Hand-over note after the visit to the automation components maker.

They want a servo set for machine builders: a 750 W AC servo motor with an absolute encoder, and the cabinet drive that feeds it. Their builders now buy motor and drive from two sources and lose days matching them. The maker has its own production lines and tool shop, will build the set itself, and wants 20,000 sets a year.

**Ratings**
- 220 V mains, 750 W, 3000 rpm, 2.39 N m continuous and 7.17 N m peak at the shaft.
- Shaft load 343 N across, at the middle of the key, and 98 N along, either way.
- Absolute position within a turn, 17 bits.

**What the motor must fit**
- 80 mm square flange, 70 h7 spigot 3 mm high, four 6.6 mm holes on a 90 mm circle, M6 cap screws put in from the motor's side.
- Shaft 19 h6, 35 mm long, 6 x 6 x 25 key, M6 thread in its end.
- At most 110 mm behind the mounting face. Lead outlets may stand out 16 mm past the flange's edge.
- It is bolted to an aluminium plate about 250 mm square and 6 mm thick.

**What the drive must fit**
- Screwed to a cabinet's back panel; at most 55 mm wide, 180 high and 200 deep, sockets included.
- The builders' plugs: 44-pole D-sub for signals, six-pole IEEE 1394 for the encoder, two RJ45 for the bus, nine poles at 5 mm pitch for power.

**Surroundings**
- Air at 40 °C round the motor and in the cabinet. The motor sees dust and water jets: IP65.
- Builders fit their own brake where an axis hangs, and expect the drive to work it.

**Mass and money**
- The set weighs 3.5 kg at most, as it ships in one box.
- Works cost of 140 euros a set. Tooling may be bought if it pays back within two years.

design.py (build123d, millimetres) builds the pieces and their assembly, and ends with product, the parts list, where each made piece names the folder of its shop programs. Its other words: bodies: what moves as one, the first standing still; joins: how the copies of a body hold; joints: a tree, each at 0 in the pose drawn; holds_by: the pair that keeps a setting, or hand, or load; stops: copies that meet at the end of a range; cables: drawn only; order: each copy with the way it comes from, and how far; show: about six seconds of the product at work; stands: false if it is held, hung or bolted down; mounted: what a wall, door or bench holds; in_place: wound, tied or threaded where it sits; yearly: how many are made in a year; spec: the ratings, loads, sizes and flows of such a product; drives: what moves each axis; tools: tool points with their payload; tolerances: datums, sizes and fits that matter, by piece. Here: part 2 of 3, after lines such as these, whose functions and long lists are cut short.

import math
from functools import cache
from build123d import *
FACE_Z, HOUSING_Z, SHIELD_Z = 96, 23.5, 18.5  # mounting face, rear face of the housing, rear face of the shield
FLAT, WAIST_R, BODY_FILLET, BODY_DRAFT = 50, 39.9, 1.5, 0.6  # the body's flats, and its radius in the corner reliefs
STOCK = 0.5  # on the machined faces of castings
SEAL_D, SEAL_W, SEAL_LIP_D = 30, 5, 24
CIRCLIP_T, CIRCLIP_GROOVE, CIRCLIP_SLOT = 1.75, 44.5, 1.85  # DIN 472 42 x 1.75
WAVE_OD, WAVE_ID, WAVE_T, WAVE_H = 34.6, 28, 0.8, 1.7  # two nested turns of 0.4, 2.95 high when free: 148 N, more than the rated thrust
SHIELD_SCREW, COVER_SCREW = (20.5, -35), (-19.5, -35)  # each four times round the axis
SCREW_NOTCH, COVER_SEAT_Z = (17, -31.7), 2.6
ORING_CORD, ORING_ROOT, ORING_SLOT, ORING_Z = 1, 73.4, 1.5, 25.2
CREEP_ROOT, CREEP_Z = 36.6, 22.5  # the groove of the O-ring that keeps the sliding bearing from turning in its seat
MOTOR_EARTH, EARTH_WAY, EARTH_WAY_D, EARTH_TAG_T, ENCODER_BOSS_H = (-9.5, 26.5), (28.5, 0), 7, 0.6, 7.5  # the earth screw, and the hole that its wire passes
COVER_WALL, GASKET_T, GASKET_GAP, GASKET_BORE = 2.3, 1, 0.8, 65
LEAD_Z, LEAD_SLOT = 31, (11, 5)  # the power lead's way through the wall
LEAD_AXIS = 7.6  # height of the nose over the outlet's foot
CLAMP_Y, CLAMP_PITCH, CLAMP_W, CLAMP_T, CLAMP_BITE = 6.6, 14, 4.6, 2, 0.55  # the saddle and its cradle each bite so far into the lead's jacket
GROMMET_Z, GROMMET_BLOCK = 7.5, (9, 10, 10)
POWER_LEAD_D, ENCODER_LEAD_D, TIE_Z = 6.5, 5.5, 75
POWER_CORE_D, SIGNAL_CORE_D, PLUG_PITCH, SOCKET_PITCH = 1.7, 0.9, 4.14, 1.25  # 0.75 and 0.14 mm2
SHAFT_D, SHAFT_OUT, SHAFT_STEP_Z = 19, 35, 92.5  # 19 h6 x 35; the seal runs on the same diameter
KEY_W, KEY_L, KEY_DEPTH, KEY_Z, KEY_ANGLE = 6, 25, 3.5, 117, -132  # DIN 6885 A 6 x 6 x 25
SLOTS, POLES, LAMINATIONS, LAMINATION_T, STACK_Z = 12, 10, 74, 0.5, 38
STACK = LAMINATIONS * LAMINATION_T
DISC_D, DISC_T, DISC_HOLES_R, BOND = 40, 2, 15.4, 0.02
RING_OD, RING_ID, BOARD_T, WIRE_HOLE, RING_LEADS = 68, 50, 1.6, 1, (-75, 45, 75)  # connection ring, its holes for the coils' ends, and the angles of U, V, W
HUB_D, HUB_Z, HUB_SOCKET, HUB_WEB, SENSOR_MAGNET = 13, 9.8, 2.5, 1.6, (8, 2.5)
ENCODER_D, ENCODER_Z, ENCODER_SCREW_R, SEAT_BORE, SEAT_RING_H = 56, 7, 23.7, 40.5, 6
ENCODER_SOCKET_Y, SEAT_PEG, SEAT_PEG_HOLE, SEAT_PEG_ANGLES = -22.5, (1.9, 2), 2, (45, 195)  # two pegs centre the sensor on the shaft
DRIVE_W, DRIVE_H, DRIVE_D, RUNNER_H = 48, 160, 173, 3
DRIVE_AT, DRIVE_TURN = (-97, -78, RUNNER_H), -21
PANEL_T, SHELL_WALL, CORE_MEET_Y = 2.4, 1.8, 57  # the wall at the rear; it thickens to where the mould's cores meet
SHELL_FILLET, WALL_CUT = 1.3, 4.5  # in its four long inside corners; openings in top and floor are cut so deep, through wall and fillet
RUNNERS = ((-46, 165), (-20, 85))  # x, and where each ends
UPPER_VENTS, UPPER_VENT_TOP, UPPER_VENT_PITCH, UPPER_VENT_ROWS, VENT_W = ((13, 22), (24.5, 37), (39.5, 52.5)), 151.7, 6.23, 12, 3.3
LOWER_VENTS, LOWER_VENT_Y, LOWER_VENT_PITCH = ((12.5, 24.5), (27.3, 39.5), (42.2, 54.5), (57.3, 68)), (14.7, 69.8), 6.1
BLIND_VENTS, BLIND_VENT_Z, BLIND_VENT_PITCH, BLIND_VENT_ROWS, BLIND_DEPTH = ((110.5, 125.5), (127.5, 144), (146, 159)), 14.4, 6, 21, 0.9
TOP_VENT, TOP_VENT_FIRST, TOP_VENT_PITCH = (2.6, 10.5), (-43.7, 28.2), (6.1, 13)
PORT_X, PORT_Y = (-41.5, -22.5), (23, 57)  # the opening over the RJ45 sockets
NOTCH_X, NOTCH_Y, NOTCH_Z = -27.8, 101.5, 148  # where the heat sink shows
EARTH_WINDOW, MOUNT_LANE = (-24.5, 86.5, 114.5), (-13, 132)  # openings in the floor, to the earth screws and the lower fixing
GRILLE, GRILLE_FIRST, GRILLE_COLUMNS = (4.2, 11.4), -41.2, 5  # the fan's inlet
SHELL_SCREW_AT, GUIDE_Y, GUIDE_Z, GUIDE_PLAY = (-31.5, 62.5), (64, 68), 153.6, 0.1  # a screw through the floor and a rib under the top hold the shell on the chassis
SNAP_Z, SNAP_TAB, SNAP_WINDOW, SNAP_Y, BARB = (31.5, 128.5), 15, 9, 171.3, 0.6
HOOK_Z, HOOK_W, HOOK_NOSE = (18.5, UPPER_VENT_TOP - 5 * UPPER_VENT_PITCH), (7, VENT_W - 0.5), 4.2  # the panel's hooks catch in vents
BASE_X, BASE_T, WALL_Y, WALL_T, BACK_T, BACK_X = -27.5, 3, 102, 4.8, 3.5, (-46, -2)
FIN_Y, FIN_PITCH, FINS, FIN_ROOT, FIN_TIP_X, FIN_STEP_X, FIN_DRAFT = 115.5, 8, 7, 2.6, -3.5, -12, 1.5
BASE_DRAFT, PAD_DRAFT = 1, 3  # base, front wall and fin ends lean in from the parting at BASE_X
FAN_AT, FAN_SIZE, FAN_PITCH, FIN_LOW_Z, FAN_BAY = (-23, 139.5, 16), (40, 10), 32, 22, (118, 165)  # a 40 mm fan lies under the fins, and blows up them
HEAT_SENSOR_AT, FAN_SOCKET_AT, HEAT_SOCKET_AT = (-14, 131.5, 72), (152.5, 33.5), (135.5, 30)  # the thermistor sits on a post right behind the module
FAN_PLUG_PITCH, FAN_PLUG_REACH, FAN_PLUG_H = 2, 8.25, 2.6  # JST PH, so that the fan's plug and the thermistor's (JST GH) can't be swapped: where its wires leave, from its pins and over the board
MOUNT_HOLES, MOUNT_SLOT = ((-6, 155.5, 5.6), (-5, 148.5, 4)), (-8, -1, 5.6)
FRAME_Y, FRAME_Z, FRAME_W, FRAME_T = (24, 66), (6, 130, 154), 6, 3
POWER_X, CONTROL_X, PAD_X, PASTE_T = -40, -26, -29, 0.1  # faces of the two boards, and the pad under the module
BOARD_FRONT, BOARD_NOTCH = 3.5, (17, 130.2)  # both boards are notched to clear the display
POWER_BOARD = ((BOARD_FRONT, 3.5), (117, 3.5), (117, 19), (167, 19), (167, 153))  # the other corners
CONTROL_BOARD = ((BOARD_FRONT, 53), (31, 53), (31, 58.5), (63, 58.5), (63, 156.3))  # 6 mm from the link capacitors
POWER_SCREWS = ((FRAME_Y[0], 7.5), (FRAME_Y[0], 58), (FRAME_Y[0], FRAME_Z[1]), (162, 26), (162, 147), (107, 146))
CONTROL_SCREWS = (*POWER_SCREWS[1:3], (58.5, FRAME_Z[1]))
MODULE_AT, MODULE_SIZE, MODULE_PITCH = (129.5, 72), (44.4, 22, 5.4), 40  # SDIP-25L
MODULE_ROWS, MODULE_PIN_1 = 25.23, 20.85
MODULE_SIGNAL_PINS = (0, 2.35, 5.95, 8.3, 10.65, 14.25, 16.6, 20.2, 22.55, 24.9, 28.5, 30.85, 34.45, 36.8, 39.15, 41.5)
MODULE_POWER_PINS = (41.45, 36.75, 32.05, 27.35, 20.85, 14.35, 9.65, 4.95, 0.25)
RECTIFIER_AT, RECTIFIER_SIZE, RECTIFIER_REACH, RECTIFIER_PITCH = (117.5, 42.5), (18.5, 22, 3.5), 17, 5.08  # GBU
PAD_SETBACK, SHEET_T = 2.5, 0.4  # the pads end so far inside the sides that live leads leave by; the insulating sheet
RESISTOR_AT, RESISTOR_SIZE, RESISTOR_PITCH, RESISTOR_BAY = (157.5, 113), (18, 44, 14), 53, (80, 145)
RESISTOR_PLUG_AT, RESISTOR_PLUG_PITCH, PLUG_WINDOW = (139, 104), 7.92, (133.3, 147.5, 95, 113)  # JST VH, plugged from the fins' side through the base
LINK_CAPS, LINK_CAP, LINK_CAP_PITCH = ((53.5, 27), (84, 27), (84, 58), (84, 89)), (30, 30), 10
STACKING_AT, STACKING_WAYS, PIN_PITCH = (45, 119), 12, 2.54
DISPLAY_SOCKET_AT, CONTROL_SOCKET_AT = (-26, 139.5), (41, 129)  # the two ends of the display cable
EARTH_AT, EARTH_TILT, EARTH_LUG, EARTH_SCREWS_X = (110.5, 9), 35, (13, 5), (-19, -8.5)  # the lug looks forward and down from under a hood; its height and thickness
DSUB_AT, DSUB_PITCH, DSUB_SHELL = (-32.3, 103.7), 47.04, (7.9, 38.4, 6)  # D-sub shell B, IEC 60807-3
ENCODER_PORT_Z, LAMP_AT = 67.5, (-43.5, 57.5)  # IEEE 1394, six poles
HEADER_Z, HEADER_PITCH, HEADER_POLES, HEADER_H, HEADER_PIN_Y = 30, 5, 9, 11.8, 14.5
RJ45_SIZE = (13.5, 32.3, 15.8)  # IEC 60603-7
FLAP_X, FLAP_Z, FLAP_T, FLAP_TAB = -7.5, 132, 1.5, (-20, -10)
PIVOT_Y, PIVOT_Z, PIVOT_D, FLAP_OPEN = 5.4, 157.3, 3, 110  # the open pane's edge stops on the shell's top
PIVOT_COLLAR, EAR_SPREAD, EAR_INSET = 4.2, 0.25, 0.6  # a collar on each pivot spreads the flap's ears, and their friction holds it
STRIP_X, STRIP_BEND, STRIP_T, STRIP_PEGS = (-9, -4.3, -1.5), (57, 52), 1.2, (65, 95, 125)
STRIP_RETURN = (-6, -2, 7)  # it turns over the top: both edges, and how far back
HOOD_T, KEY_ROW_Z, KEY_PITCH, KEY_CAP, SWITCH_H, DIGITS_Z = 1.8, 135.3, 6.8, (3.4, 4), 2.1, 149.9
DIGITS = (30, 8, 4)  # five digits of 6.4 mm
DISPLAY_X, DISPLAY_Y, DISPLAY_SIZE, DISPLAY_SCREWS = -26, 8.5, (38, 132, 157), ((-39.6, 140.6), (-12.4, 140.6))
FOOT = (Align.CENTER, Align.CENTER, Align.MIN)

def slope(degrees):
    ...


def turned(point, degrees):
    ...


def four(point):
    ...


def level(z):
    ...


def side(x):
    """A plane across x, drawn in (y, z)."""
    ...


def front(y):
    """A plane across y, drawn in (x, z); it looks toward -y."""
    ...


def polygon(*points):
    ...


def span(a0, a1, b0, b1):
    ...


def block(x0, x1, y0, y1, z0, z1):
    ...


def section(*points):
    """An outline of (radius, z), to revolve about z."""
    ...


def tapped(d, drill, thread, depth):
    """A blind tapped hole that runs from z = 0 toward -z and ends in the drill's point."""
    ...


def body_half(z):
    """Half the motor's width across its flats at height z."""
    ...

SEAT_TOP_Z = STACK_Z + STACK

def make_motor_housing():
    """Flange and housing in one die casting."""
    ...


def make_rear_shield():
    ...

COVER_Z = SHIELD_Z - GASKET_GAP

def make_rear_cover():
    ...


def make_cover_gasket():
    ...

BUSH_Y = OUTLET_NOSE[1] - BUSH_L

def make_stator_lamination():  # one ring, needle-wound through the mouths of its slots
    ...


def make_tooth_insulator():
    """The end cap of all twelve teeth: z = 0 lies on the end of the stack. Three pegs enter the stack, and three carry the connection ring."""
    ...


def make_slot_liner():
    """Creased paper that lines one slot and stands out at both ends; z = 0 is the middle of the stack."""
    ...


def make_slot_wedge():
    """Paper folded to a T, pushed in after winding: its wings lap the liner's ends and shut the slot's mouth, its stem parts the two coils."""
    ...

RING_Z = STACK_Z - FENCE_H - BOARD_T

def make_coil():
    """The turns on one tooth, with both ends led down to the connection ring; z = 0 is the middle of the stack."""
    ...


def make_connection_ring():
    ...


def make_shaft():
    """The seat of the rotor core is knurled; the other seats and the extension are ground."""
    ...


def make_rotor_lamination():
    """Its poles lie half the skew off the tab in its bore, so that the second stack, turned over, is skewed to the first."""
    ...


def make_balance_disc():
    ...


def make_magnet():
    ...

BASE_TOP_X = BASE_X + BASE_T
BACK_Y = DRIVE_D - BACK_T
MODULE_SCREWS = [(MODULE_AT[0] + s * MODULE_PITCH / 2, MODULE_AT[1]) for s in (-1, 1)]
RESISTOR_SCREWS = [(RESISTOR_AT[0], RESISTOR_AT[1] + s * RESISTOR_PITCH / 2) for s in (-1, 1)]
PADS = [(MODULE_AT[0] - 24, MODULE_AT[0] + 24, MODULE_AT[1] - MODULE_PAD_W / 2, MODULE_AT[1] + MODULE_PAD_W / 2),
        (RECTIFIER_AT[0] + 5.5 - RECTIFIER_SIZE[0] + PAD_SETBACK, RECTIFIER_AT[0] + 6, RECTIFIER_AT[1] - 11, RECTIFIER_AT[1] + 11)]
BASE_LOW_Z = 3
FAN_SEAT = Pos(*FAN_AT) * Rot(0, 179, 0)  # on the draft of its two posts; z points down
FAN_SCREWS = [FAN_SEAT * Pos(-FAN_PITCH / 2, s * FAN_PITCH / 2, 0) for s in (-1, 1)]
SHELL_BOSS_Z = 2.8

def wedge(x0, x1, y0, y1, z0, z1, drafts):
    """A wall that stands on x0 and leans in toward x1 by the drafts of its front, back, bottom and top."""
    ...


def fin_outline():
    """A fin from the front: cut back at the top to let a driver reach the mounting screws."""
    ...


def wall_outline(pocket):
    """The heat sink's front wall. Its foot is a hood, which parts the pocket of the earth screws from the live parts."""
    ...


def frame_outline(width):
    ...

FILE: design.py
@cache
def chassis_casting():
    post_x, post_y, post_z = HEAT_SENSOR_AT
    with BuildPart() as fins:
        for k in range(FINS):
            y = FIN_Y + k * FIN_PITCH
            add(wedge(BASE_TOP_X, FIN_TIP_X, y - FIN_ROOT / 2, y + FIN_ROOT / 2, 0, DRIVE_H + 1, (FIN_DRAFT, FIN_DRAFT, 0, 0)))
        with BuildSketch(front(WALL_Y)):
            add(fin_outline())
        extrude(amount=WALL_Y - DRIVE_D, mode=Mode.INTERSECT)
        for floor, y0, y1, z0, z1 in ((BASE_TOP_X, RESISTOR_AT[0] - 12, DRIVE_D, *RESISTOR_BAY), (BASE_TOP_X, *PLUG_WINDOW[:2], RESISTOR_BAY[0], PLUG_WINDOW[3] + 3), (post_x - 2, post_y - 3, post_y + 3, post_z - 19, post_z + 6)):
            add(wedge(0, floor, y0, y1, z0 - 1, z1 + 1, (0, 0, 2, 2)), mode=Mode.SUBTRACT)
    with BuildPart() as casting:
        with BuildSketch(side(BASE_X)):
            add(span(WALL_Y, DRIVE_D, FIN_LOW_Z, DRIVE_H))
            add(span(FAN_BAY[1], DRIVE_D, BASE_LOW_Z, FIN_LOW_Z))
            add(span(WALL_Y, FAN_BAY[0] - 5, EARTH_AT[1], FIN_LOW_Z))
            add(wall_outline(pocket=False))
        extrude(amount=BASE_T, taper=BASE_DRAFT)
        add(fins.part)
        with BuildSketch(side(BASE_X)):
            add(wall_outline(pocket=True))
        extrude(amount=-3 - BASE_X, taper=BASE_DRAFT)
        with BuildSketch(side(BASE_X)):  # the ear that shows in the shell's notch
            add(span(WALL_Y, WALL_Y + WALL_T, NOTCH_Z - 0.15, DRIVE_H))
        extrude(amount=-0.2 - BASE_X, taper=BASE_DRAFT)
        add(wedge(BASE_X, BACK_X[1], BACK_Y - 0.4, DRIVE_D, -RUNNER_H, DRIVE_H, (1, 0, 1, BASE_DRAFT)))
        add(wedge(BASE_X, BACK_X[0], BACK_Y - 0.4, DRIVE_D, -RUNNER_H, DRIVE_H, (1, 0, 1, 1)))
        for s in (-1, 1):  # the fan's posts
            y, z = FAN_AT[1] + s * FAN_PITCH / 2, FAN_AT[2] + (BASE_X - FAN_AT[0]) * slope(1)
            add(wedge(BASE_X, FIN_TIP_X, y - 3.4, y + 3.4, z, z + 11, (1, 1, 1, 1)))
        for x, way in zip(BACK_X, (-1, 1)):  # barbs for the shell's tabs
            for z in SNAP_Z:
                with BuildSketch(level(z)):
                    add(polygon((x, BACK_Y + 0.1), (x + way * (BARB + 0.2), SNAP_Y - 0.5), (x + way * (BARB + 0.2), SNAP_Y), (x, SNAP_Y)))
                extrude(amount=SNAP_WINDOW / 2 - 0.5, both=True)
        for width, depth in ((FRAME_W, FRAME_T), (2.8, 7)):  # a frame of T section carries the boards
            with BuildSketch(side(BASE_X)):
                add(frame_outline(width))
            extrude(amount=-depth, taper=2)
        inside = shell_wall(GUIDE_Y[0]) + GUIDE_PLAY
        for x in (-inside, inside - DRIVE_W):  # the rib that guides the shell by both walls and its top
            rib = wedge(BASE_X, x, *GUIDE_Y, GUIDE_Z, DRIVE_H - inside, (1, 1, 1, 1))
            tip = max(rib.edges(), key=lambda edge: abs(edge.center().X - BASE_X) + edge.center().Z)
            add(rib.chamfer(SHELL_FILLET, None, [tip]))  # clears the shell's fillet
        add(wedge(BASE_X, SHELL_SCREW_AT[0] - 4, SHELL_SCREW_AT[1] - 3.5, SHELL_SCREW_AT[1] + 3.5, SHELL_BOSS_Z, FRAME_Z[0] + FRAME_W / 2, (2, 2, 1, 2)))
        with BuildSketch(side(BASE_X)):
            with Locations(*POWER_SCREWS):
                Circle(3.4)
        extrude(amount=POWER_X - BASE_X, taper=2)
        with BuildSketch(side(BASE_X)):
            with Locations(CONTROL_SCREWS[2], *RESISTOR_SCREWS):
                Circle(3.3)
        extrude(amount=-FRAME_T - 1, taper=3)
        with BuildSketch(side(BASE_X)):
            with Locations(*CONTROL_SCREWS):
                Circle(2.95)
        extrude(amount=CONTROL_X - BASE_X, taper=3)
        for places, x in (([*MODULE_SCREWS, RECTIFIER_AT], BASE_TOP_X + 6), ([(post_y, post_z)], post_x)):
            with BuildSketch(side(BASE_TOP_X)):
                with Locations(*places):
                    Circle(3.5)
            extrude(amount=x - BASE_TOP_X, taper=2)
        with BuildSketch(side(BASE_X)):
            for pad in PADS:
                add(span(*pad))
        extrude(amount=PAD_X - STOCK - BASE_X, taper=PAD_DRAFT)
        add(wedge(BASE_TOP_X, BASE_X, *PLUG_WINDOW, (2, 2, 2, 2)), mode=Mode.SUBTRACT)
        with BuildSketch(front(DRIVE_D)):
            for x, z, d in MOUNT_HOLES:
                with Locations((x, z)):
                    Circle(d / 2)
            with Locations((MOUNT_SLOT[0], MOUNT_SLOT[1] - 6)):
                SlotCenterToCenter(12, MOUNT_SLOT[2], rotation=90)
        extrude(amount=BACK_T + 0.6, mode=Mode.SUBTRACT)
    return casting.part


def earth_seat(x):
    """Where an earth screw bears on the drafted face of the lug; z points away from the lug."""
    return Pos(BASE_X, *EARTH_AT) * Rot(90 + EARTH_TILT, 0, 0) * Rot(0, BASE_DRAFT, 0) * Pos(x - BASE_X, 0, 0)


def make_heat_sink_chassis():
    with BuildPart() as chassis:
        add(chassis_casting())
        for pad in PADS:
            add(block(PAD_X - 1, PAD_X, pad[0] - 0.1, pad[1] + 0.1, pad[2] - 0.1, pad[3] + 0.1), mode=Mode.SUBTRACT)
        with BuildSketch(side(POWER_X)):
            with Locations(*CONTROL_SCREWS, *RESISTOR_SCREWS):
                Circle(3 / 2)
        extrude(amount=BASE_TOP_X - POWER_X, mode=Mode.SUBTRACT)
        blind = [(POWER_X, *p) for p in POWER_SCREWS if p not in CONTROL_SCREWS] + [(PAD_X, *p) for p in (*MODULE_SCREWS, RECTIFIER_AT)]
        with Locations(*[Location(p, (0, -90, 0)) for p in blind]):
            add(tapped(3, 2.5, 6, 7.5), mode=Mode.SUBTRACT)
        with Locations(*map(earth_seat, EARTH_SCREWS_X)):
            Cylinder(4 / 2, 2 * EARTH_LUG[1] + 2, mode=Mode.SUBTRACT)
        with Locations(*FAN_SCREWS, Location(HEAT_SENSOR_AT, (0, 90, 0))):
            add(tapped(3, 2.5, 7, 8.5), mode=Mode.SUBTRACT)
        with Locations((*SHELL_SCREW_AT, 0)):
            Cylinder(3 / 2, 10, align=FOOT, mode=Mode.SUBTRACT)
    return chassis.part


def make_insulating_sheet():
    """Covers the heat sink's base where it faces live pins; drawn in the drive's (y, z)."""
    with BuildPart() as sheet:
        with BuildSketch() as flat:
            add(span(WALL_Y + 0.2, RESISTOR_AT[0], FIN_LOW_Z + 6, PLUG_WINDOW[3] + 8))
            for y0, y1, z0, z1 in (*PADS, PLUG_WINDOW):
                add(span(y0 - 0.4, y1 + 0.4, z0 - 0.4, z1 + 0.4), mode=Mode.SUBTRACT)
            fillet(flat.vertices(), 0.8)
            with Locations(RESISTOR_SCREWS[0]):
                Circle(3.8, mode=Mode.SUBTRACT)
        extrude(amount=SHEET_T)
    return sheet.part


# ---------------------------------------------------------------- drive: shell and front
EARS_X = (-DRIVE_W, FLAP_X - EAR_INSET - FLAP_T)


def shell_wall(y):
    return SHELL_WALL + (DRIVE_D - CORE_MEET_Y - abs(y - CORE_MEET_Y)) * slope(0.5)


def shell_room():
    stations = (PANEL_T, CORE_MEET_Y, DRIVE_D)
    with BuildPart() as room:
        with BuildSketch(level(0)):
            add(polygon(*[(-shell_wall(y), y) for y in stations], *[(shell_wall(y) - DRIVE_W, y) for y in stations[::-1]]))
        extrude(amount=DRIVE_H)
        with BuildSketch(side(0)):
            add(polygon(*[(y, shell_wall(y)) for y in stations], *[(y, DRIVE_H - shell_wall(y)) for y in stations[::-1]]))
        extrude(amount=-DRIVE_W, mode=Mode.INTERSECT)
        fillet([edge for edge in room.edges() if abs((edge % 0).Y) > 0.9], SHELL_FILLET)
    return room.part


def make_drive_shell():
    upper = lambda rows: [span(y0, y1, z - VENT_W / 2, z + VENT_W / 2) for y0, y1 in UPPER_VENTS for z in (UPPER_VENT_TOP - k * UPPER_VENT_PITCH for k in range(rows))]
    lower = [span(y - 1.7, y + 1.7, z0, z1) for z0, z1 in LOWER_VENTS for first in LOWER_VENT_Y for y in (first + k * LOWER_VENT_PITCH for k in range(5))]
    blind = [span(y0, y1, z - VENT_W / 2, z + VENT_W / 2) for y0, y1 in BLIND_VENTS for z in (BLIND_VENT_Z + k * BLIND_VENT_PITCH for k in range(BLIND_VENT_ROWS))]
    tabs = [span(SNAP_Y - 3.8, SNAP_Y + 0.05, z - SNAP_WINDOW / 2, z + SNAP_WINDOW / 2) for z in SNAP_Z]
    tabs += [span(DRIVE_D - 10, DRIVE_D, z + s * SNAP_TAB / 2, z + s * (SNAP_TAB / 2 + 1.5)) for z in SNAP_Z for s in (-1, 1)]
    grid = [(TOP_VENT_FIRST[0] + i * TOP_VENT_PITCH[0], TOP_VENT_FIRST[1] + k * TOP_VENT_PITCH[1]) for i in range(7) for k in range(11)]
    catch = span(UPPER_VENTS[0][0], UPPER_VENTS[0][0] + 2.3, HOOK_Z[0] - HOOK_W[0] / 2 - 0.3, HOOK_Z[0] + HOOK_W[0] / 2 + 0.3)  # the panel's hook fills it
    with BuildPart() as shell:
        with BuildSketch(front(PANEL_T)):
            with Locations((-DRIVE_W / 2, DRIVE_H / 2)):
                RectangleRounded(DRIVE_W, DRIVE_H, 1)
        extrude(amount=PANEL_T - DRIVE_D)
        add(shell_room(), mode=Mode.SUBTRACT)
        add(block(*PORT_X, *PORT_Y, DRIVE_H - 3, DRIVE_H), mode=Mode.SUBTRACT)
        for x, end in RUNNERS:
            add(block(x - 1, x + 1, PANEL_T, end, -RUNNER_H, 0))
        with BuildSketch(side(NOTCH_X)):
            add(polygon((NOTCH_Y, NOTCH_Z), (DRIVE_D, NOTCH_Z), (DRIVE_D, DRIVE_H), (NOTCH_Y - 1.5, DRIVE_H)))
        extrude(amount=-NOTCH_X, mode=Mode.SUBTRACT)
        add(block(EARTH_WINDOW[0], -2.6, *EARTH_WINDOW[1:], 0, WALL_CUT), mode=Mode.SUBTRACT)
        add(block(MOUNT_LANE[0], -2.6, MOUNT_LANE[1], DRIVE_D, 0, WALL_CUT), mode=Mode.SUBTRACT)
        add(block(STRIP_RETURN[0] - 0.1, STRIP_RETURN[1] + 0.1, 0, STRIP_RETURN[2] + 0.1, DRIVE_H - STRIP_T - 0.1, DRIVE_H), mode=Mode.SUBTRACT)
        for z in (0, DRIVE_H - WALL_CUT):  # top and floor stop on the chassis' back plate
            add(block(SHELL_WALL + 0.05 - DRIVE_W, -SHELL_WALL - 0.05, BACK_Y - 0.4, DRIVE_D, z, z + WALL_CUT), mode=Mode.SUBTRACT)
        add(block(-DRIVE_W, FLAP_X + 0.2, 0, 2 * PIVOT_Y - PANEL_T + 0.3, 2 * PIVOT_Z - DRIVE_H - 0.3, DRIVE_H), mode=Mode.SUBTRACT)  # room for the flap's hinge
        for x in EARS_X:
            add(block(x - 0.3, x + FLAP_T + 0.5, 0, 2 * PIVOT_Y - 0.8, PIVOT_Z - 0.5, DRIVE_H), mode=Mode.SUBTRACT)
        extrude([side(0) * f for f in upper(UPPER_VENT_ROWS) + lower + tabs], amount=-3, mode=Mode.SUBTRACT)
        extrude([side(0) * f for f in blind], amount=-BLIND_DEPTH, mode=Mode.SUBTRACT)
        extrude([side(-DRIVE_W) * f for f in upper(6) + [catch] + tabs], amount=3, mode=Mode.SUBTRACT)
        with BuildSketch(level(DRIVE_H)):
            with Locations(*[(x, y) for x, y in grid if (y < NOTCH_Y or x < NOTCH_X) and not (y < PORT_Y[1] and PORT_X[0] < x < PORT_X[1])]):
                Rectangle(*TOP_VENT)
        extrude(amount=-WALL_CUT, mode=Mode.SUBTRACT)
        with BuildSketch(level(0)):
            with Locations(*[(x, y) for x, y in grid if y < (FAN_BAY[0] if x < NOTCH_X else EARTH_WINDOW[1]) - 6 and abs(x - RUNNERS[1][0]) > 3 and x > RUNNERS[0][0] + 3 and math.dist((x, y), SHELL_SCREW_AT) > 9]):
                Rectangle(*TOP_VENT)
            with Locations(*[(GRILLE_FIRST + i * TOP_VENT_PITCH[0], FAN_AT[1] + k * TOP_VENT_PITCH[1]) for i in range(GRILLE_COLUMNS) for k in (-1, 0, 1)]):
                Rectangle(*GRILLE)
            with Locations(SHELL_SCREW_AT):
                Circle(3.4 / 2)
        extrude(amount=WALL_CUT, mode=Mode.SUBTRACT)
    return shell.part


def strip_outline(play=0):
    wide, narrow, edge = STRIP_X
    with BuildSketch() as strip:
        add(polygon((narrow - play, 0), (edge + play, 0), (edge + play, DRIVE_H), (FLAP_X + 0.2, DRIVE_H), (FLAP_X + 0.2, FLAP_Z - 0.3 + play), (wide - play, FLAP_Z - 0.3 + play),
                    (wide - play, STRIP_BEND[0]), (narrow - play, STRIP_BEND[1])))
        fillet([v for v in strip.vertices() if STRIP_BEND[1] - 1 < v.Y < STRIP_BEND[0] + 1], 3)
    return strip.sketch


KEYS = [(DISPLAY_X + k * KEY_PITCH, KEY_ROW_Z) for k in range(-2, 3)]
PEGS = [((STRIP_X[0] + STRIP_X[2]) / 2, z) for z in STRIP_PEGS]
HOOD_Y = PANEL_T + HOOD_T
HOOD_X, HINGE_Z = (EARS_X[0] + FLAP_T + 0.2, EARS_X[1] - 0.2), PIVOT_Z - PIVOT_COLLAR / 2 - 0.1
HEADER_L = HEADER_POLES * HEADER_PITCH + 3.4


def make_front_panel():
    inner = shell_wall(PANEL_T) + 0.2
    with BuildPart() as panel:
        with BuildSketch(front(0)):
            with Locations((-DRIVE_W / 2, DRIVE_H / 2)):
                RectangleRounded(DRIVE_W, DRIVE_H, 1)
            add(span(-DRIVE_W, FLAP_X + 0.2, FLAP_Z + 1, DRIVE_H), mode=Mode.SUBTRACT)
        extrude(amount=-PANEL_T)
        add(block(-DRIVE_W, FLAP_X + 0.2, 0, FLAP_T, FLAP_Z - 0.2, DRIVE_H), mode=Mode.SUBTRACT)  # the ledge that the flap shuts on
        with BuildSketch(front(0)):
            add(strip_outline(0.1))
        extrude(amount=-STRIP_T, mode=Mode.SUBTRACT)
        add(block(STRIP_RETURN[0] - 0.1, STRIP_RETURN[1] + 0.1, 0, PANEL_T, DRIVE_H - STRIP_T - 0.1, DRIVE_H), mode=Mode.SUBTRACT)
        with BuildSketch(front(PANEL_T)):  # the hood behind the flap
            add(span(inner - DRIVE_W, -inner - 2, FLAP_Z - 1.5, 2 * PIVOT_Z - DRIVE_H - 0.4))
            add(span(inner - DRIVE_W, HOOD_X[1] - 0.1, DIGITS_Z, PIVOT_Z))
            with Locations((DISPLAY_X, DIGITS_Z)):
                RectangleRounded(DIGITS[0] + 1, DIGITS[1] + 1, 0.8, mode=Mode.SUBTRACT)
            with Locations(*KEYS):
                SlotOverall(KEY_CAP[1] + 0.5, KEY_CAP[0] + 0.5, rotation=90, mode=Mode.SUBTRACT)
        extrude(amount=-HOOD_T)
        with BuildSketch(front(PANEL_T)):
            add(span(*HOOD_X, HINGE_Z, 2 * PIVOT_Z - HINGE_Z))
        extrude(amount=2 * (PANEL_T - PIVOT_Y), taper=0.6)
        with BuildSketch(front(2 * PIVOT_Y - PANEL_T)):
            add(span(HOOD_X[0] + 2, HOOD_X[1] - 2, HINGE_Z - 1, PIVOT_Z))
        extrude(amount=2 * PIVOT_Y - PANEL_T - HOOD_Y, taper=1, mode=Mode.SUBTRACT)
        for x, way in zip(HOOD_X, (-1, 1)):
            for d, out in ((PIVOT_COLLAR, 0.2 + EAR_SPREAD), (PIVOT_D, FLAP_T + 0.2)):
                with BuildSketch(side(x - way * 0.5)):
                    with Locations((PIVOT_Y, PIVOT_Z)):
                        Circle(d / 2)
                extrude(amount=way * (out + 0.5))
        with BuildSketch(front(HOOD_Y)):
            with Locations(*DISPLAY_SCREWS):
                Circle(2.3)
        extrude(amount=HOOD_Y - DISPLAY_Y, taper=1)
        with BuildSketch(front(DISPLAY_Y)):
            with Locations(*DISPLAY_SCREWS):
                Circle(1.8 / 2)
        extrude(amount=DISPLAY_Y - PANEL_T, taper=0.6, mode=Mode.SUBTRACT)
        catch = UPPER_VENTS[0][0] + 0.05
        for wall, way in ((0, -1), (-DRIVE_W, 1)):  # hooks and locating lips
            x = wall + way * (shell_wall(catch) + 0.1)
            ramp = [(x - way * (BARB + 0.1), catch + 0.6), (x + way * 0.9, catch + HOOK_NOSE)]
            for z, wide in zip(HOOK_Z, HOOK_W):
                with BuildSketch(front(PANEL_T)):
                    add(span(x, x + way * 1.6, z - wide / 2 - 1, z + wide / 2 + 1))
                extrude(amount=PANEL_T - catch - HOOK_NOSE, taper=0.6)
                with BuildSketch(level(z)):
                    add(polygon((x + way * 0.9, catch), (ramp[0][0], catch), *ramp))
                extrude(amount=wide / 2, both=True)
                with BuildSketch(level(z)):  # the ramp runs on to the arm's tip
                    add(polygon(*ramp, (ramp[0][0], ramp[1][1])))
                extrude(amount=wide / 2 + 2, both=True, mode=Mode.SUBTRACT)
            add(block(wall + way * inner, wall + way * (inner + 1.4), PANEL_T, PANEL_T + 2.5, 76, 100))
        add(block(-26, -8, PANEL_T, PANEL_T + 2.5, inner, inner + 1.4))
        with BuildSketch(front(0)):
            with Locations(DSUB_AT):
                RectangleRounded(DSUB_SHELL[0] + 2.4, DSUB_SHELL[1] + 2.4, 1.5)
                SlotCenterToCenter(DSUB_PITCH, 6.6, rotation=90)
            with Locations((CONTROL_X - 6.5, ENCODER_PORT_Z)):
                RectangleRounded(14.4, 10, 0.8)
                RectangleRounded(19.6, 5.6, 0.5)
            with Locations(LAMP_AT):
                Circle(4.6 / 2)
            with Locations((POWER_X + HEADER_H / 2, HEADER_Z)):
                Rectangle(HEADER_H + 1, HEADER_L + 1)
            with Locations(*PEGS):
                Circle(2.1 / 2)
        extrude(amount=-PANEL_T, mode=Mode.SUBTRACT)
    return panel.part


def make_trim_strip():
    with BuildPart() as strip:
        with BuildSketch(front(0)):
            add(strip_outline())
        extrude(amount=-STRIP_T)
        with BuildSketch(front(STRIP_T)):
            add(span(*STRIP_RETURN[:2], DRIVE_H - STRIP_T, DRIVE_H))
        extrude(amount=STRIP_T - STRIP_RETURN[2], taper=0.6)
        with BuildSketch(front(STRIP_T)):
            with Locations(*PEGS):
                Circle(1.8 / 2)
        extrude(amount=-1.5)
    return strip.part


def make_window_flap():
    reach = DRIVE_H - PIVOT_Z
    with BuildPart() as flap:
        add(block(-DRIVE_W, FLAP_X, 0, FLAP_T, FLAP_Z, DRIVE_H))
        with BuildSketch(front(0)):
            add(span(*FLAP_TAB, FLAP_Z, FLAP_Z + 3.5))
            add(span(FLAP_TAB[0] + 1.2, FLAP_TAB[1] - 1.2, FLAP_Z, FLAP_Z + 2.2), mode=Mode.SUBTRACT)
        extrude(amount=2.5, taper=2)
        for x in EARS_X:
            with BuildSketch(side(x)):
                add(span(0, PIVOT_Y, PIVOT_Z - reach, DRIVE_H))
                with Locations((PIVOT_Y, PIVOT_Z)):
                    Circle(reach)
                    Circle(PIVOT_D / 2 + 0.1, mode=Mode.SUBTRACT)
            extrude(amount=FLAP_T)
    return flap.part


def make_key_mat():
    with BuildPart() as mat:
        with BuildSketch(front(HOOD_Y)):
            with Locations((DISPLAY_X, KEY_ROW_Z)):
                RectangleRounded(5 * KEY_PITCH + 1, 5.6, 1)
        extrude(amount=-0.7)
        with BuildSketch(front(HOOD_Y)):
            with Locations(*KEYS):
                SlotOverall(KEY_CAP[1], KEY_CAP[0], rotation=90)
        extrude(amount=HOOD_T + 0.75)
        with BuildSketch(front(HOOD_Y)):
            with Locations(*KEYS):
                Circle(1.3)
        extrude(amount=HOOD_Y - DISPLAY_Y + SWITCH_H + 0.2)
        with BuildSketch(front(HOOD_Y)):  # ribs between the keys stand on the board
            with Locations((DISPLAY_X, KEY_ROW_Z)):
                with GridLocations(KEY_PITCH, 0, 6, 1):
                    Rectangle(1, 3.4)
        extrude(amount=HOOD_Y - DISPLAY_Y)
    return mat.part


# ---------------------------------------------------------------- drive: boards, drawn in the drive's (y, z) with their tops toward +x
MODULE_PINS = [(MODULE_AT[0] - MODULE_PIN_1 + u, MODULE_AT[1] + s * MODULE_ROWS / 2) for s, row in ((1, MODULE_SIGNAL_PINS), (-1, MODULE_POWER_PINS)) for u in row]
RECTIFIER_PINS = [(RECTIFIER_AT[0] - RECTIFIER_REACH, RECTIFIER_AT[1] + (1.5 - k) * RECTIFIER_PITCH) for k in range(4)]
HEADER_PINS = [(HEADER_PIN_Y, HEADER_Z + (HEADER_POLES // 2 - k) * HEADER_PITCH) for k in range(HEADER_POLES)]  # L1, L2, P+, BR, RB, U, V, W, PE
LINK_CAP_PINS = [(y + s * LINK_CAP_PITCH / 2, z) for y, z in LINK_CAPS for s in (-1, 1)]
RESISTOR_PINS = [(RESISTOR_PLUG_AT[0], RESISTOR_PLUG_AT[1] + s * RESISTOR_PLUG_PITCH / 2) for s in (-1, 1)]  # P+, RB
STACKING_PINS = [(STACKING_AT[0] + (k - (STACKING_WAYS - 1) / 2) * PIN_PITCH, STACKING_AT[1] + s * PIN_PITCH / 2) for k in range(STACKING_WAYS) for s in (-1, 1)]
DSUB_POSTS = [(BOARD_FRONT + 4.94, DSUB_AT[1] + s * 47.1 / 2) for s in (-1, 1)]
RJ45_AT = (sum(PORT_Y) / 2, CONTROL_BOARD[-1][1] + 0.5)
RJ45_PEGS = [(RJ45_AT[0] + s * 28.45 / 2, RJ45_AT[1] - 5.56) for s in (-1, 1)]
RJ45_TAGS = [(RJ45_AT[0] + s * 16, RJ45_AT[1] - 8.99) for s in (-1, 1)]
DIGIT_PINS = [(DISPLAY_X + (k - 3) * PIN_PITCH, DIGITS_Z + s * PIN_PITCH) for s in (1, -1) for k in range(7)]
ACCESS_HOLES, ACCESS_D = [*MODULE_SCREWS, RECTIFIER_AT], 7


def board_outline(corners):
    return polygon(*corners, (BOARD_NOTCH[0], corners[-1][1]), BOARD_NOTCH, (BOARD_FRONT, BOARD_NOTCH[1]))


def make_power_board():
    with BuildPart() as board:
        with BuildSketch() as flat:
            add(board_outline(POWER_BOARD))
            fillet(flat.vertices(), 1)
            for holes, d in ((POWER_SCREWS, 3.2), (ACCESS_HOLES, ACCESS_D), (MODULE_PINS[:16], 1.1), (MODULE_PINS[16:], 1.5), (RECTIFIER_PINS + HEADER_PINS, 1.6), (RESISTOR_PINS, 1.7), (LINK_CAP_PINS, 2)):
                with Locations(*holes):
                    Circle(d / 2, mode=Mode.SUBTRACT)
        extrude(amount=BOARD_T)
    return board.part


def make_control_board():
    with BuildPart() as board:
        with BuildSketch() as flat:
            add(board_outline(CONTROL_BOARD))
            fillet(flat.vertices(), 1)
            for holes, d in (([*CONTROL_SCREWS, *DSUB_POSTS], 3.2), (RJ45_PEGS, 3.25), (RJ45_TAGS, 1.57)):
                with Locations(*holes):
                    Circle(d / 2, mode=Mode.SUBTRACT)
        extrude(amount=BOARD_T)
    return board.part


def make_display_board():
    """Drawn in the drive's (x, z), with its top toward the front."""
    wide, low, high = DISPLAY_SIZE
    with BuildPart() as board:
        with BuildSketch():
            with Locations((DISPLAY_X, (low + high) / 2)):
                RectangleRounded(wide, high - low, 1)
            with Locations(*DISPLAY_SCREWS):
                Circle(2.4 / 2, mode=Mode.SUBTRACT)
        extrude(amount=BOARD_T)
    return board.part

# ---------------------------------------------------------------- bought parts
PAN_HEADS = {2.2: (4.2, 1.8), 2.5: (5, 2.1), 3: (5.6, 2.4), 4: (8, 3.1)}  # ISO 7045: diameter and height
LOCK_WASHERS, OUTLET_WASHER = {3: (5.6, 1), 4: (7, 1.2)}, (2.7, 6, 0.5)  # DIN 7980: diameter and thickness; ISO 7089 M2.5


def make_pan_screw(d, length):
    head, high = PAN_HEADS[d]
    tip = d * (0.8 if d == 2.2 else 0.12)
    with BuildPart() as screw:
        revolve(section((0, -length), (d * (0.1 if d == 2.2 else 0.38), -length), (d / 2, tip - length), (d / 2, 0), (head / 2, 0), (head / 2, 0.45 * high), (0.42 * head, 0.8 * high), (0.29 * head, high), (0, high)))
        with BuildSketch(level(high)):
            Rectangle(0.5 * head, 0.12 * head)
            Rectangle(0.12 * head, 0.5 * head)
        extrude(amount=-0.55 * high, mode=Mode.SUBTRACT)
    return screw.part


def make_washer(bore, outside, thick):
    with BuildPart() as washer:
        Cylinder(outside / 2, thick, align=FOOT)
        Cylinder(bore / 2, thick, align=FOOT, mode=Mode.SUBTRACT)
    return washer.part


def make_lock_washer(d):
    """DIN 7980, pressed flat."""
    outside, thick = LOCK_WASHERS[d]
    with BuildPart() as washer:
        add(make_washer(outside - 2 * thick, outside, thick))
        with Locations(Location((outside / 2, 0, thick / 2), (30, 0, 0))):
            Box(outside / 2, 0.2, 4 * thick, mode=Mode.SUBTRACT)
    return washer.part


def make_cable_tie(bundle):
    """Drawn tight round a lead that runs along z, with its tail cut off."""
    r = bundle / 2
    with BuildPart() as tie:
        Cylinder(r + 1, 2.5)
        add(block(-r - 1, 0, -r - 1, 0, -1.25, 1.25))
        add(block(-r - 3.6, -r, -r - 3, 2 - r, -2.35, 2.35))  # the head
        Cylinder(r, 5, mode=Mode.SUBTRACT)
    return tie.part


def make_cap_screw(length):
    """ISO 4762 M3."""
    with BuildPart() as screw:
        revolve(section((0, -length), (1.15, -length), (1.5, 0.36 - length), (1.5, 0), (2.75, 0), (2.75, 2.7), (2.5, 3), (0, 3)))
        with BuildSketch(level(3)):
            RegularPolygon(2.5 / 2, 6, major_radius=False)
        extrude(amount=-1.65, mode=Mode.SUBTRACT)
    return screw.part


def make_bearing_ring(bearing, outer):
    """The row of balls and the two shields go with the outer ring."""
    bore, outside, wide, split = bearing
    r0, r1, c = (split / 2 + 0.1, outside / 2, 0.3) if outer else (bore / 2, split / 2, 0.3)
    pitch, ball = (bore + outside) / 4, 0.15 * (outside - bore)
    with BuildPart() as ring:
        revolve(section((r0, 0), (r1 - c, 0), (r1, c), (r1, wide - c), (r1 - c, wide), (r0, wide)) if outer else section((r0 + c, 0), (r1, 0), (r1, wide), (r0 + c, wide), (r0, wide - c), (r0, c)))
        with Locations((0, 0, wide / 2)):
            Torus(pitch, ball if outer else ball + 0.02, mode=Mode.ADD if outer else Mode.SUBTRACT)
    return ring.part


def make_shaft_seal():
    """Lip seal with a dust lip; z = 0 is its air side."""
    r, h, w = SHAFT_D / 2, (SEAL_D - SHAFT_D) / 2, SEAL_W
    case = [(0.93, 0), (1, 0.1), (1, 0.9), (0.93, 1), (0.76, 1), (0.72, 0.95), (0.72, 0.28)]
    lip = [(0.36, 0.28), (0.3, 0.42), (0.38, 0.8), (0.3, 0.95), (0.23, 0.95), (0, 0.72), (0.2, 0.28), (0, 0.12), (0, 0.04), (0.22, 0), (0.4, 0), (0.45, 0.12), (0.6, 0.12), (0.65, 0)]
    with BuildPart() as seal:
        revolve(section(*[(r + a * h, b * w) for a, b in case + lip]))
    return seal.part


def make_circlip():
    outer, wide, lug, hole, gap = CIRCLIP_GROOVE / 2, 4.1, 5.9, 2.5, 7.1
    with BuildPart() as ring:
        with BuildSketch():
            Circle(outer)
            with Locations((0, -0.2 * wide)):
                Circle(outer - 0.8 * wide, mode=Mode.SUBTRACT)
            add(span(-gap / 2 - 2 * hole, gap / 2 + 2 * hole, -outer, lug - outer + 0.8))
            Circle(outer, mode=Mode.INTERSECT)
            add(span(-gap / 2, gap / 2, -outer, 0), mode=Mode.SUBTRACT)
            with Locations(*[(s * (gap / 2 + hole), lug - outer - 1.7) for s in (-1, 1)]):
                Circle(hole / 2, mode=Mode.SUBTRACT)
        extrude(amount=CIRCLIP_T)
    return ring.part


def make_wave_washer():
    wave = (WAVE_H - WAVE_T) / 2
    rim = lambda r: Edge.make_spline([(*turned((r, 0), a), wave + wave * math.cos(math.radians(3 * a))) for a in range(0, 360, 10)], periodic=True)
    with BuildPart() as washer:
        extrude(Face.make_surface_from_curves(rim(WAVE_ID / 2), rim(WAVE_OD / 2)), amount=WAVE_T, dir=(0, 0, 1))
    return washer.part


def make_o_ring(bore):
    with BuildPart() as ring:
        Torus((bore + ORING_CORD) / 2, ORING_CORD / 2)
    return ring.part


def make_key():
    with BuildPart() as key:
        with BuildSketch():
            SlotOverall(KEY_L, KEY_W)
        extrude(amount=KEY_W)
        chamfer(key.faces().sort_by(Axis.Z)[0].edges() + key.faces().sort_by(Axis.Z)[-1].edges(), 0.3)
    return key.part


def make_sensor_magnet():
    with BuildPart() as magnet:
        Cylinder(SENSOR_MAGNET[0] / 2, SENSOR_MAGNET[1], align=FOOT)
        chamfer(magnet.edges().filter_by(GeomType.CIRCLE), 0.15)
    return magnet.part


def make_earth_lug():
    with BuildPart() as lug:
        with BuildSketch():
            Circle(2.9)
            add(span(0, 6, -1.4, 1.4))
            Circle(3.2 / 2, mode=Mode.SUBTRACT)
        extrude(amount=EARTH_TAG_T)
        with BuildSketch(side(4)):
            with Locations((0, 1.4)):
                Circle(1.5)
                Circle(0.9, mode=Mode.SUBTRACT)
        extrude(amount=4)
    return lug.part


def make_lead_plug(ways):
    """Mini-Universal MATE-N-LOK plug with ways x ways contacts at 4.14 pitch; the wires enter at z = 0."""
    wide = ways * PLUG_PITCH + 1.5
    with BuildPart() as plug:
        Box(wide, wide, 14, align=FOOT)
        with BuildSketch(level(14)):
            with GridLocations(PLUG_PITCH, PLUG_PITCH, ways, ways):
                RectangleRounded(3.6, 3.6, 0.6)
        extrude(amount=9.8)
        with BuildSketch():
            with GridLocations(PLUG_PITCH, PLUG_PITCH, ways, ways):
                Circle(1.2)
        extrude(amount=23.8, mode=Mode.SUBTRACT)
        with BuildSketch(side(-1.8)):
            add(polygon(*[(wide / 2 + u, v) for u, v in ((0, 10), (1.2, 10), (1.8, 4), (2.9, 4), (2.4, 20), (1, 20), (0.4, 18), (1.3, 18), (1.3, 12), (0, 12))]))  # the latch
        extrude(amount=3.6)
    return plug.part


def make_plug_boot():
    with BuildPart() as boot:
        for z, wide in ((-16, 8), (-8, 13.5), (0, 13.9)):
            with BuildSketch(level(z)):
                RectangleRounded(wide, wide, 3)
        loft(ruled=True)
        Cylinder(ENCODER_LEAD_D / 2, 40, mode=Mode.SUBTRACT)
    return boot.part


def dsub_outline(less):
    wide, long = DSUB_SHELL[0] / 2 - less, DSUB_SHELL[1] / 2 - less
    with BuildSketch() as outline:
        add(polygon((wide, -long - 0.3), (wide, long + 0.3), (-wide, long + 0.3 - 2 * wide * slope(10)), (-wide, 2 * wide * slope(10) - long - 0.3)))
        fillet(outline.vertices(), 2.4 - less)
    return outline.sketch


def make_dsub_shell():
    """z = 0 is the front of the flange; the socket looks toward +z, and its board lies at +x."""
    with BuildPart() as shell:
        with BuildSketch():
            RectangleRounded(12.5, 53, 1)
        extrude(amount=-0.8)
        extrude(dsub_outline(0), amount=DSUB_SHELL[2])
        extrude(dsub_outline(0.5), amount=DSUB_SHELL[2], both=True, mode=Mode.SUBTRACT)
        with BuildSketch():  # jack screws, 4-40 UNC
            with GridLocations(0, DSUB_PITCH, 1, 2):
                RegularPolygon(4.75 / 2, 6, major_radius=False)
                Circle(2.5 / 2, mode=Mode.SUBTRACT)
        extrude(amount=DSUB_SHELL[2] - 0.2)
    return shell.part


def make_dsub_insert():
    with BuildPart() as insert:
        add(block(-6.2, CONTROL_X - DSUB_AT[0], -26.4, 26.4, -11.5, -0.8))
        with BuildSketch(level(-0.8)):
            add(dsub_outline(0.5))
        extrude(amount=DSUB_SHELL[2] + 0.7)
        with BuildSketch(level(DSUB_SHELL[2])):
            with Locations(*[(x, (k - 7 + shift) * 2.29) for x, count, shift in ((1.98, 15, 0.25), (0, 15, -0.25), (-1.98, 14, 0.25)) for k in range(count)]):
                Circle(0.55)
        extrude(amount=-4, mode=Mode.SUBTRACT)
    return insert.part


def encoder_port_outline(less):
    with BuildSketch() as outline:
        add(polygon((-less, less - 3.9), (-less, 3.9 - less), (-10, 3.9 - less), (less - 12.8, 1.5 - less / 2), (less - 12.8, less / 2 - 1.5), (-10, less - 3.9)))
        fillet(outline.vertices(), 1 - less)
    return outline.sketch


def make_encoder_port_shell():
    """Upright IEEE 1394 socket: x = 0 lies on its board, the mouth looks toward +z from z = 0."""
    with BuildPart() as shell:
        extrude(encoder_port_outline(0), amount=-15)
        extrude(encoder_port_outline(0.6), amount=-15, mode=Mode.SUBTRACT)
    return shell.part


def make_encoder_port_insert():
    with BuildPart() as insert:
        with BuildSketch(level(-15)):
            add(encoder_port_outline(0.6))
        extrude(amount=6)
        add(block(-9.5, -3, -0.8, 0.8, -9, -1.5))
    return insert.part


def make_rj45_sockets():
    """Two jacks side by side: x = 0 lies on their board, the mouths look toward +z from z = 0."""
    high, wide, deep = RJ45_SIZE
    with BuildPart() as jacks:
        add(block(-high, 0, -wide / 2, wide / 2, -deep, 0))
        with BuildSketch():
            with GridLocations(0, wide / 2, 1, 2):
                add(span(-9, -2, -5.9, 5.9))
                add(span(-11, -9, -3.1, 3.1))
                add(span(-12.4, -11, -2, 2))
        extrude(amount=3 - deep, mode=Mode.SUBTRACT)
    return jacks.part


def make_power_header():
    """x = 0 lies on the board, the mouth looks toward +z from z = 0."""
    poles = [(0, (k - HEADER_POLES // 2) * HEADER_PITCH) for k in range(HEADER_POLES)]
    with BuildPart() as header:
        add(block(0, HEADER_H, -HEADER_L / 2, HEADER_L / 2, -HEADER_PIN_Y + 2, 0))
        with BuildSketch():
            add(span(4.4, HEADER_H - 1.6, 0.9 - HEADER_L / 2, HEADER_L / 2 - 0.9))
            add(span(0.9, 4.4, -7.5, 2.5))  # room for the plug's latch
            with Locations(*poles):
                add(span(HEADER_H - 1.6, HEADER_H - 0.8, -1.5, 1.5))
            with Locations(*[p for p in poles if not -7.5 < p[1] < 2.5]):
                add(span(0.9, 3.6, -2.1, 2.1))
        extrude(amount=-9, mode=Mode.SUBTRACT)
    return header.part


def make_header_pin():
    with BuildPart() as pin:
        add(block(7.5, 8.5, -0.5, 0.5, -9, -2.5))
        chamfer(pin.faces().sort_by(Axis.Z)[-1].edges(), 0.25)
    return pin.part


def make_charge_lamp():
    """3 mm LED in a right-angle holder: x = 0 lies on the board, the lens looks toward +z."""
    axis = LAMP_AT[0] - POWER_X + BOARD_T
    with BuildPart() as lamp:
        add(block(axis - 1.6, 0, -2.2, 2.2, -5, 0))
        with Locations((axis, 0, 0)):
            Cylinder(1.5, 1.5, align=FOOT)
        with Locations((axis, 0, 1.5)):
            Sphere(1.5)
    return lamp.part


PAD_H = PAD_X - PASTE_T - POWER_X


def make_igbt_module():
    """z = 0 lies on the board; the heat spreader looks toward +z."""
    long, wide, high = MODULE_SIZE
    with BuildPart() as module:
        add(block(-long / 2, long / 2, -wide / 2, wide / 2, PAD_H - high, PAD_H))
        for k, (u, v) in enumerate(MODULE_PINS):
            x, y, half = u - MODULE_AT[0], v - MODULE_AT[1], 0.4 if k < 16 else 0.65
            add([block(x - half, x + half, y - 0.25, y + 0.25, -BOARD_T - 1, PAD_H - 2.5), block(x - half, x + half, y, 0.8 * y, PAD_H - 3, PAD_H - 2.5)])
        with BuildSketch():
            with GridLocations(MODULE_PITCH + 3, 0, 2, 1):
                SlotCenterToCenter(3, 3.3)
        extrude(amount=PAD_H, mode=Mode.SUBTRACT)
    return module.part


def make_rectifier():
    """Lies flat on the heat sink, its screw hole on z; z = 0 lies on the board."""
    long, wide, high = RECTIFIER_SIZE
    with BuildPart() as bridge:
        add(block(5.5 - long, 5.5, -wide / 2, wide / 2, PAD_H - high, PAD_H))
        for u, v in RECTIFIER_PINS:
            x, y = u - RECTIFIER_AT[0], v - RECTIFIER_AT[1]
            add([block(x - 0.25, x + 0.25, y - 0.7, y + 0.7, -BOARD_T - 1, PAD_H - 2), block(x, 6 - long, y - 0.7, y + 0.7, PAD_H - 2.5, PAD_H - 2)])
        Cylinder(3.4 / 2, PAD_H, align=FOOT, mode=Mode.SUBTRACT)
    return bridge.part


def make_paste(pad, holes):
    """A film of thermal paste on one of the heat sink's pads; drawn in the drive's (y, z)."""
    y0, y1, z0, z1 = pad
    with BuildPart() as paste:
        with BuildSketch():
            add(span(y0 + 0.5, y1 - 0.5, z0 + 0.5, z1 - 0.5))
            with Locations(*holes):
                Circle(2, mode=Mode.SUBTRACT)
        extrude(amount=PASTE_T)
    return paste.part


def make_link_capacitor():
    r, high = LINK_CAP[0] / 2, LINK_CAP[1]
    with BuildPart() as capacitor:
        revolve(section((0, 0), (r - 0.8, 0), (r, 0.8), (r, 3), (r - 0.7, 4), (r, 5), (r, high - 0.8), (r - 0.8, high), (r - 2.5, high), (r - 2.5, high - 0.3), (0, high - 0.3)))
    return capacitor.part


RESISTOR_TAB = 1.6


def make_braking_resistor():
    wide, long, high = RESISTOR_SIZE
    with BuildPart() as resistor:
        Box(wide, RESISTOR_PITCH + 8, RESISTOR_TAB, align=FOOT)
        Box(wide, long, high, align=FOOT)
        with Locations((0, 0, high)):
            with GridLocations(3, 0, 5, 1):
                Box(1.2, long, 2, mode=Mode.SUBTRACT)
        with GridLocations(0, RESISTOR_PITCH, 1, 2):
            Cylinder(3.4 / 2, high, mode=Mode.SUBTRACT)
    return resistor.part


def make_resistor_socket():
    """JST VH upright socket with its latched plug; z = 0 lies on the board, the two poles along y, the latch toward +x."""
    half = RESISTOR_PLUG_PITCH / 2 + 1.95
    with BuildPart() as socket:
        add(block(-4.8, 3.7, -half, half, 0, 3.2))
        add(block(-4.5, 2.3, -half, half, 3.2, 16.5))
        add(block(2.3, 5.7, -2.5, 2.5, 8, 16.5))
    return socket.part


def make_heat_sensor():
    """A thermistor potted in the barrel of a ring lug; the leads leave toward +x."""
    with BuildPart() as sensor:
        with BuildSketch():
            Circle(3.2)
            add(span(0, 7, -1.6, 1.6))
            Circle(3.2 / 2, mode=Mode.SUBTRACT)
        extrude(amount=EARTH_TAG_T)
        with BuildSketch(side(5)):
            with Locations((0, 1.7)):
                Circle(1.8)
        extrude(amount=8)
    return sensor.part


FAN_BORE, FAN_HUB, FAN_STRUT, FAN_BLADES = 37.4, 21, 2, 7


def make_fan_frame():
    """z = 0 is the outlet, with the struts; the leads leave toward +y."""
    wide, deep = FAN_SIZE
    with BuildPart() as frame:
        with BuildSketch():
            RectangleRounded(wide, wide, 3.4)
            Circle(FAN_BORE / 2, mode=Mode.SUBTRACT)
            with GridLocations(FAN_PITCH, FAN_PITCH, 2, 2):
                Circle(3.5 / 2, mode=Mode.SUBTRACT)
        extrude(amount=deep)
        with BuildSketch():
            Circle(FAN_HUB / 2)
            with PolarLocations((FAN_BORE + FAN_HUB) / 4, 3, 90):
                Rectangle((FAN_BORE - FAN_HUB) / 2 + 1, 3.8)
        extrude(amount=FAN_STRUT)
    return frame.part


def make_fan_rotor():
    low, high, tip = FAN_STRUT + 0.4, FAN_SIZE[1] - 0.5, FAN_BORE / 2 - 0.6
    with BuildPart() as blade:
        with Locations(Location((tip / 2 + FAN_HUB / 4, 0, (low + high) / 2), (35, 0, 0))):
            Box(tip - FAN_HUB / 2 + 3, 10.5, 0.8)
        Cylinder(tip, high, align=FOOT, mode=Mode.INTERSECT)
    with BuildPart() as rotor:
        with Locations((0, 0, low)):
            Cylinder(FAN_HUB / 2, high - low, align=FOOT)
        with PolarLocations(0, FAN_BLADES):
            add(blade.part)
    return rotor.part


STACKING_GAP = CONTROL_X - POWER_X


def make_stacking_header():
    with BuildPart() as header:
        Box(STACKING_WAYS * PIN_PITCH, 2 * PIN_PITCH, STACKING_GAP - 8.8, align=FOOT)
        with GridLocations(PIN_PITCH, PIN_PITCH, STACKING_WAYS, 2):
            Box(0.64, 0.64, STACKING_GAP - 3, align=FOOT)
    return header.part


def make_stacking_socket():
    with BuildPart() as socket:
        Box(STACKING_WAYS * PIN_PITCH + 0.4, 2 * PIN_PITCH, 8.5, align=FOOT)
        with Locations((0, 0, 2)):
            with GridLocations(PIN_PITCH, PIN_PITCH, STACKING_WAYS, 2):
                Box(1, 1, 8.5, align=FOOT, mode=Mode.SUBTRACT)
    return socket.part


def make_digit_display():
    with BuildPart() as display:
        Box(*DIGITS, align=FOOT)
        with BuildSketch(level(DIGITS[2])):
            with GridLocations(DIGITS[0] / 5, 0, 5, 1):
                with GridLocations(0, 2.9, 1, 3):
                    Rectangle(2.3, 0.6)
                with GridLocations(3.1, 2.9, 2, 2):
                    Rectangle(0.6, 2.3)
        extrude(amount=-0.1, mode=Mode.SUBTRACT)
    return display.part


def make_wire_socket(ways):
    """JST GH side-entry socket with its latched plug; z = 0 lies on the board, the wires leave toward +x."""
    wide = (ways - 1) * SOCKET_PITCH + 4.5
    with BuildPart() as socket:
        add(block(-2.2, 2, -wide / 2, wide / 2, 0, 4.25))
        add(block(2, 4.8, 1 - wide / 2, wide / 2 - 1, 0.5, 3.6))
    return socket.part


def make_fan_socket():
    """JST PH side-entry socket with its plug; z = 0 lies on the board, its two pins along y, the wires leave toward +x."""
    half = FAN_PLUG_PITCH / 2 + 1.95
    with BuildPart() as socket:
        add(block(-1.35, 6.25, -half, half, 0, 4.8))
        add(block(6.25, FAN_PLUG_REACH, 0.05 - half, half - 0.05, 0.3, 4.8))
    return socket.part


# ---------------------------------------------------------------- places
DRIVE = Location(DRIVE_AT, (0, 0, DRIVE_TURN))
ROTOR = Rot(0, 0, KEY_ANGLE)
DOWN = Rot(180, 0, 0)


def on_flat(turn, z, out=0):
    """On a flat of the motor at height z: local y runs up it, local z stands off it."""
    return Rot(0, 0, turn) * Pos(body_half(z) + out, 0, z) * Rot(0, BODY_DRAFT, 0) * Location(Plane.YZ)


def facing_right(x, y=0, z=0):
    return DRIVE * Location(Plane((x, y, z), (0, 1, 0), (1, 0, 0)))


def facing_left(x, y=0, z=0):
    return DRIVE * Location(Plane((x, y, z), (0, 1, 0), (-1, 0, 0)))


def facing_front(x, y, z):
    return DRIVE * Location(Plane((x, y, z), (1, 0, 0), (0, -1, 0)))


def at(place, *point):
    return [round(v, 2) for v in (place * Pos(*point)).position]


def way(place, *vector):
    return [round(v, 4) for v in (place * Pos(*vector)).position - place.position]


OUTLET = on_flat(0, LEAD_Z)
BUSH = OUTLET * Pos(0, BUSH_Y, LEAD_AXIS) * Rot(-90, 0, 0)
CLAMP = OUTLET * Pos(0, CLAMP_Y, LEAD_AXIS)
GROMMET = on_flat(0, GROMMET_Z)
DISPLAY_SOCKET = facing_front(DISPLAY_SOCKET_AT[0], DISPLAY_Y + BOARD_T, DISPLAY_SOCKET_AT[1]) * DOWN
CONTROL_SOCKET = facing_right(CONTROL_X + BOARD_T, *CONTROL_SOCKET_AT) * Rot(0, 0, 180)
POWER_PLUG = Location(Plane((51.5, 30, 94), z_dir=(-0.3, 0.85, -0.43)))
ENCODER_PLUG = Pos(54, 31, 30) * DOWN
ENCODER_SOCKET = Pos(0, ENCODER_SOCKET_Y, ENCODER_Z) * Rot(0, 0, -90)
MOTOR_LUG = Pos(*MOTOR_EARTH, SHIELD_Z) * Rot(0, 0, 8) * DOWN
FAN = DRIVE * FAN_SEAT
HEAT_SENSOR = facing_right(*HEAT_SENSOR_AT) * Rot(0, 0, -90)
FAN_SOCKET, HEAT_SOCKET = (facing_right(POWER_X, *spot) * Rot(0, 0, -90) for spot in (FAN_SOCKET_AT, HEAT_SOCKET_AT))

if __name__ == "__main__":
    stator_lamination, rotor_lamination, insulator, coil, magnet, disc = make_stator_lamination(), make_rotor_lamination(), make_tooth_insulator(), make_coil(), make_magnet(), make_balance_disc()
    m3x6, m3x8, m3x10, m3x20, cap_screw = make_pan_screw(3, 6), make_pan_screw(3, 8), make_pan_screw(3, 10), make_pan_screw(3, 20), make_cap_screw(12)
    outlet_screw, earth_screw, tapping_screw, capacitor, header_pin = make_pan_screw(2.5, 8), make_pan_screw(4, 6), make_pan_screw(2.2, 6.5), make_link_capacitor(), make_header_pin()
    liner, slot_wedge, outlet_washer, earth_washer, fan_screw = make_slot_liner(), make_slot_wedge(), make_washer(*OUTLET_WASHER), make_lock_washer(4), make_pan_screw(3, 16)
    display_socket, teeth = make_wire_socket(6), [Rot(0, 0, k * 360 / SLOTS) for k in range(SLOTS)]
    assembly = Compound(children=[
        Location() * make_motor_housing(),  # Motor housing-1
        Location() * make_rear_shield(),  # Rear shield-1
        Location() * make_rear_cover(),  # Rear cover-1
        Pos(0, 0, COVER_Z - (GASKET_T - GASKET_GAP) / 2) * make_cover_gasket(),  # Cover gasket-1
        Pos(0, 0, ORING_Z) * make_o_ring(ORING_ROOT),  # Shield O-ring-1
        Pos(0, 0, CREEP_Z) * make_o_ring(CREEP_ROOT - 2 * ORING_CORD),  # Bearing O-ring-1
        *[Pos(x, y, SHIELD_Z) * DOWN * cap_screw for x, y in four(SHIELD_SCREW)],  # Shield screw, thread lock
        *[Pos(x, y, COVER_SEAT_Z) * DOWN * m3x20 for x, y in four(COVER_SCREW)],  # Cover screw, thread lock
        *[Pos(0, 0, SEAT_TOP_Z - (k + 1) * LAMINATION_T) * stator_lamination for k in range(LAMINATIONS)],  # Stator lamination
        *[tooth * Pos(0, 0, STACK_Z + STACK / 2) * liner for tooth in teeth],  # Slot liner
        *[tooth * Pos(0, 0, STACK_Z + STACK / 2) * slot_wedge for tooth in teeth],  # Slot wedge
        *[end * insulator for end in (Pos(0, 0, SEAT_TOP_Z), Pos(0, 0, STACK_Z) * DOWN)],  # Tooth insulator
        *[tooth * Pos(0, 0, STACK_Z + STACK / 2) * coil for tooth in teeth],  # Stator coil
        Pos(0, 0, RING_Z) * make_connection_ring(),  # Connection ring-1
        MOTOR_LUG * make_earth_lug(),  # Earth lug-1
        MOTOR_LUG * Pos(0, 0, EARTH_TAG_T) * make_lock_washer(3),  # Motor earth washer-1
        MOTOR_LUG * Pos(0, 0, EARTH_TAG_T + LOCK_WASHERS[3][1]) * m3x6,  # Motor earth screw-1
        ROTOR * make_shaft(),  # Shaft-1
        ROTOR * Location(Plane((SHAFT_D / 2 - KEY_DEPTH, 0, KEY_Z), (0, 0, 1), (1, 0, 0))) * make_key(),  # Key-1
        *[ROTOR * Pos(0, 0, SEAT_TOP_Z - k * LAMINATION_T) * (DOWN if 2 * k >= LAMINATIONS else Pos(0, 0, -LAMINATION_T)) * rotor_lamination for k in range(LAMINATIONS)],  # Rotor lamination
        *[ROTOR * Pos(0, 0, z) * disc for z in (SEAT_TOP_Z, STACK_Z - DISC_T)],  # Balance disc
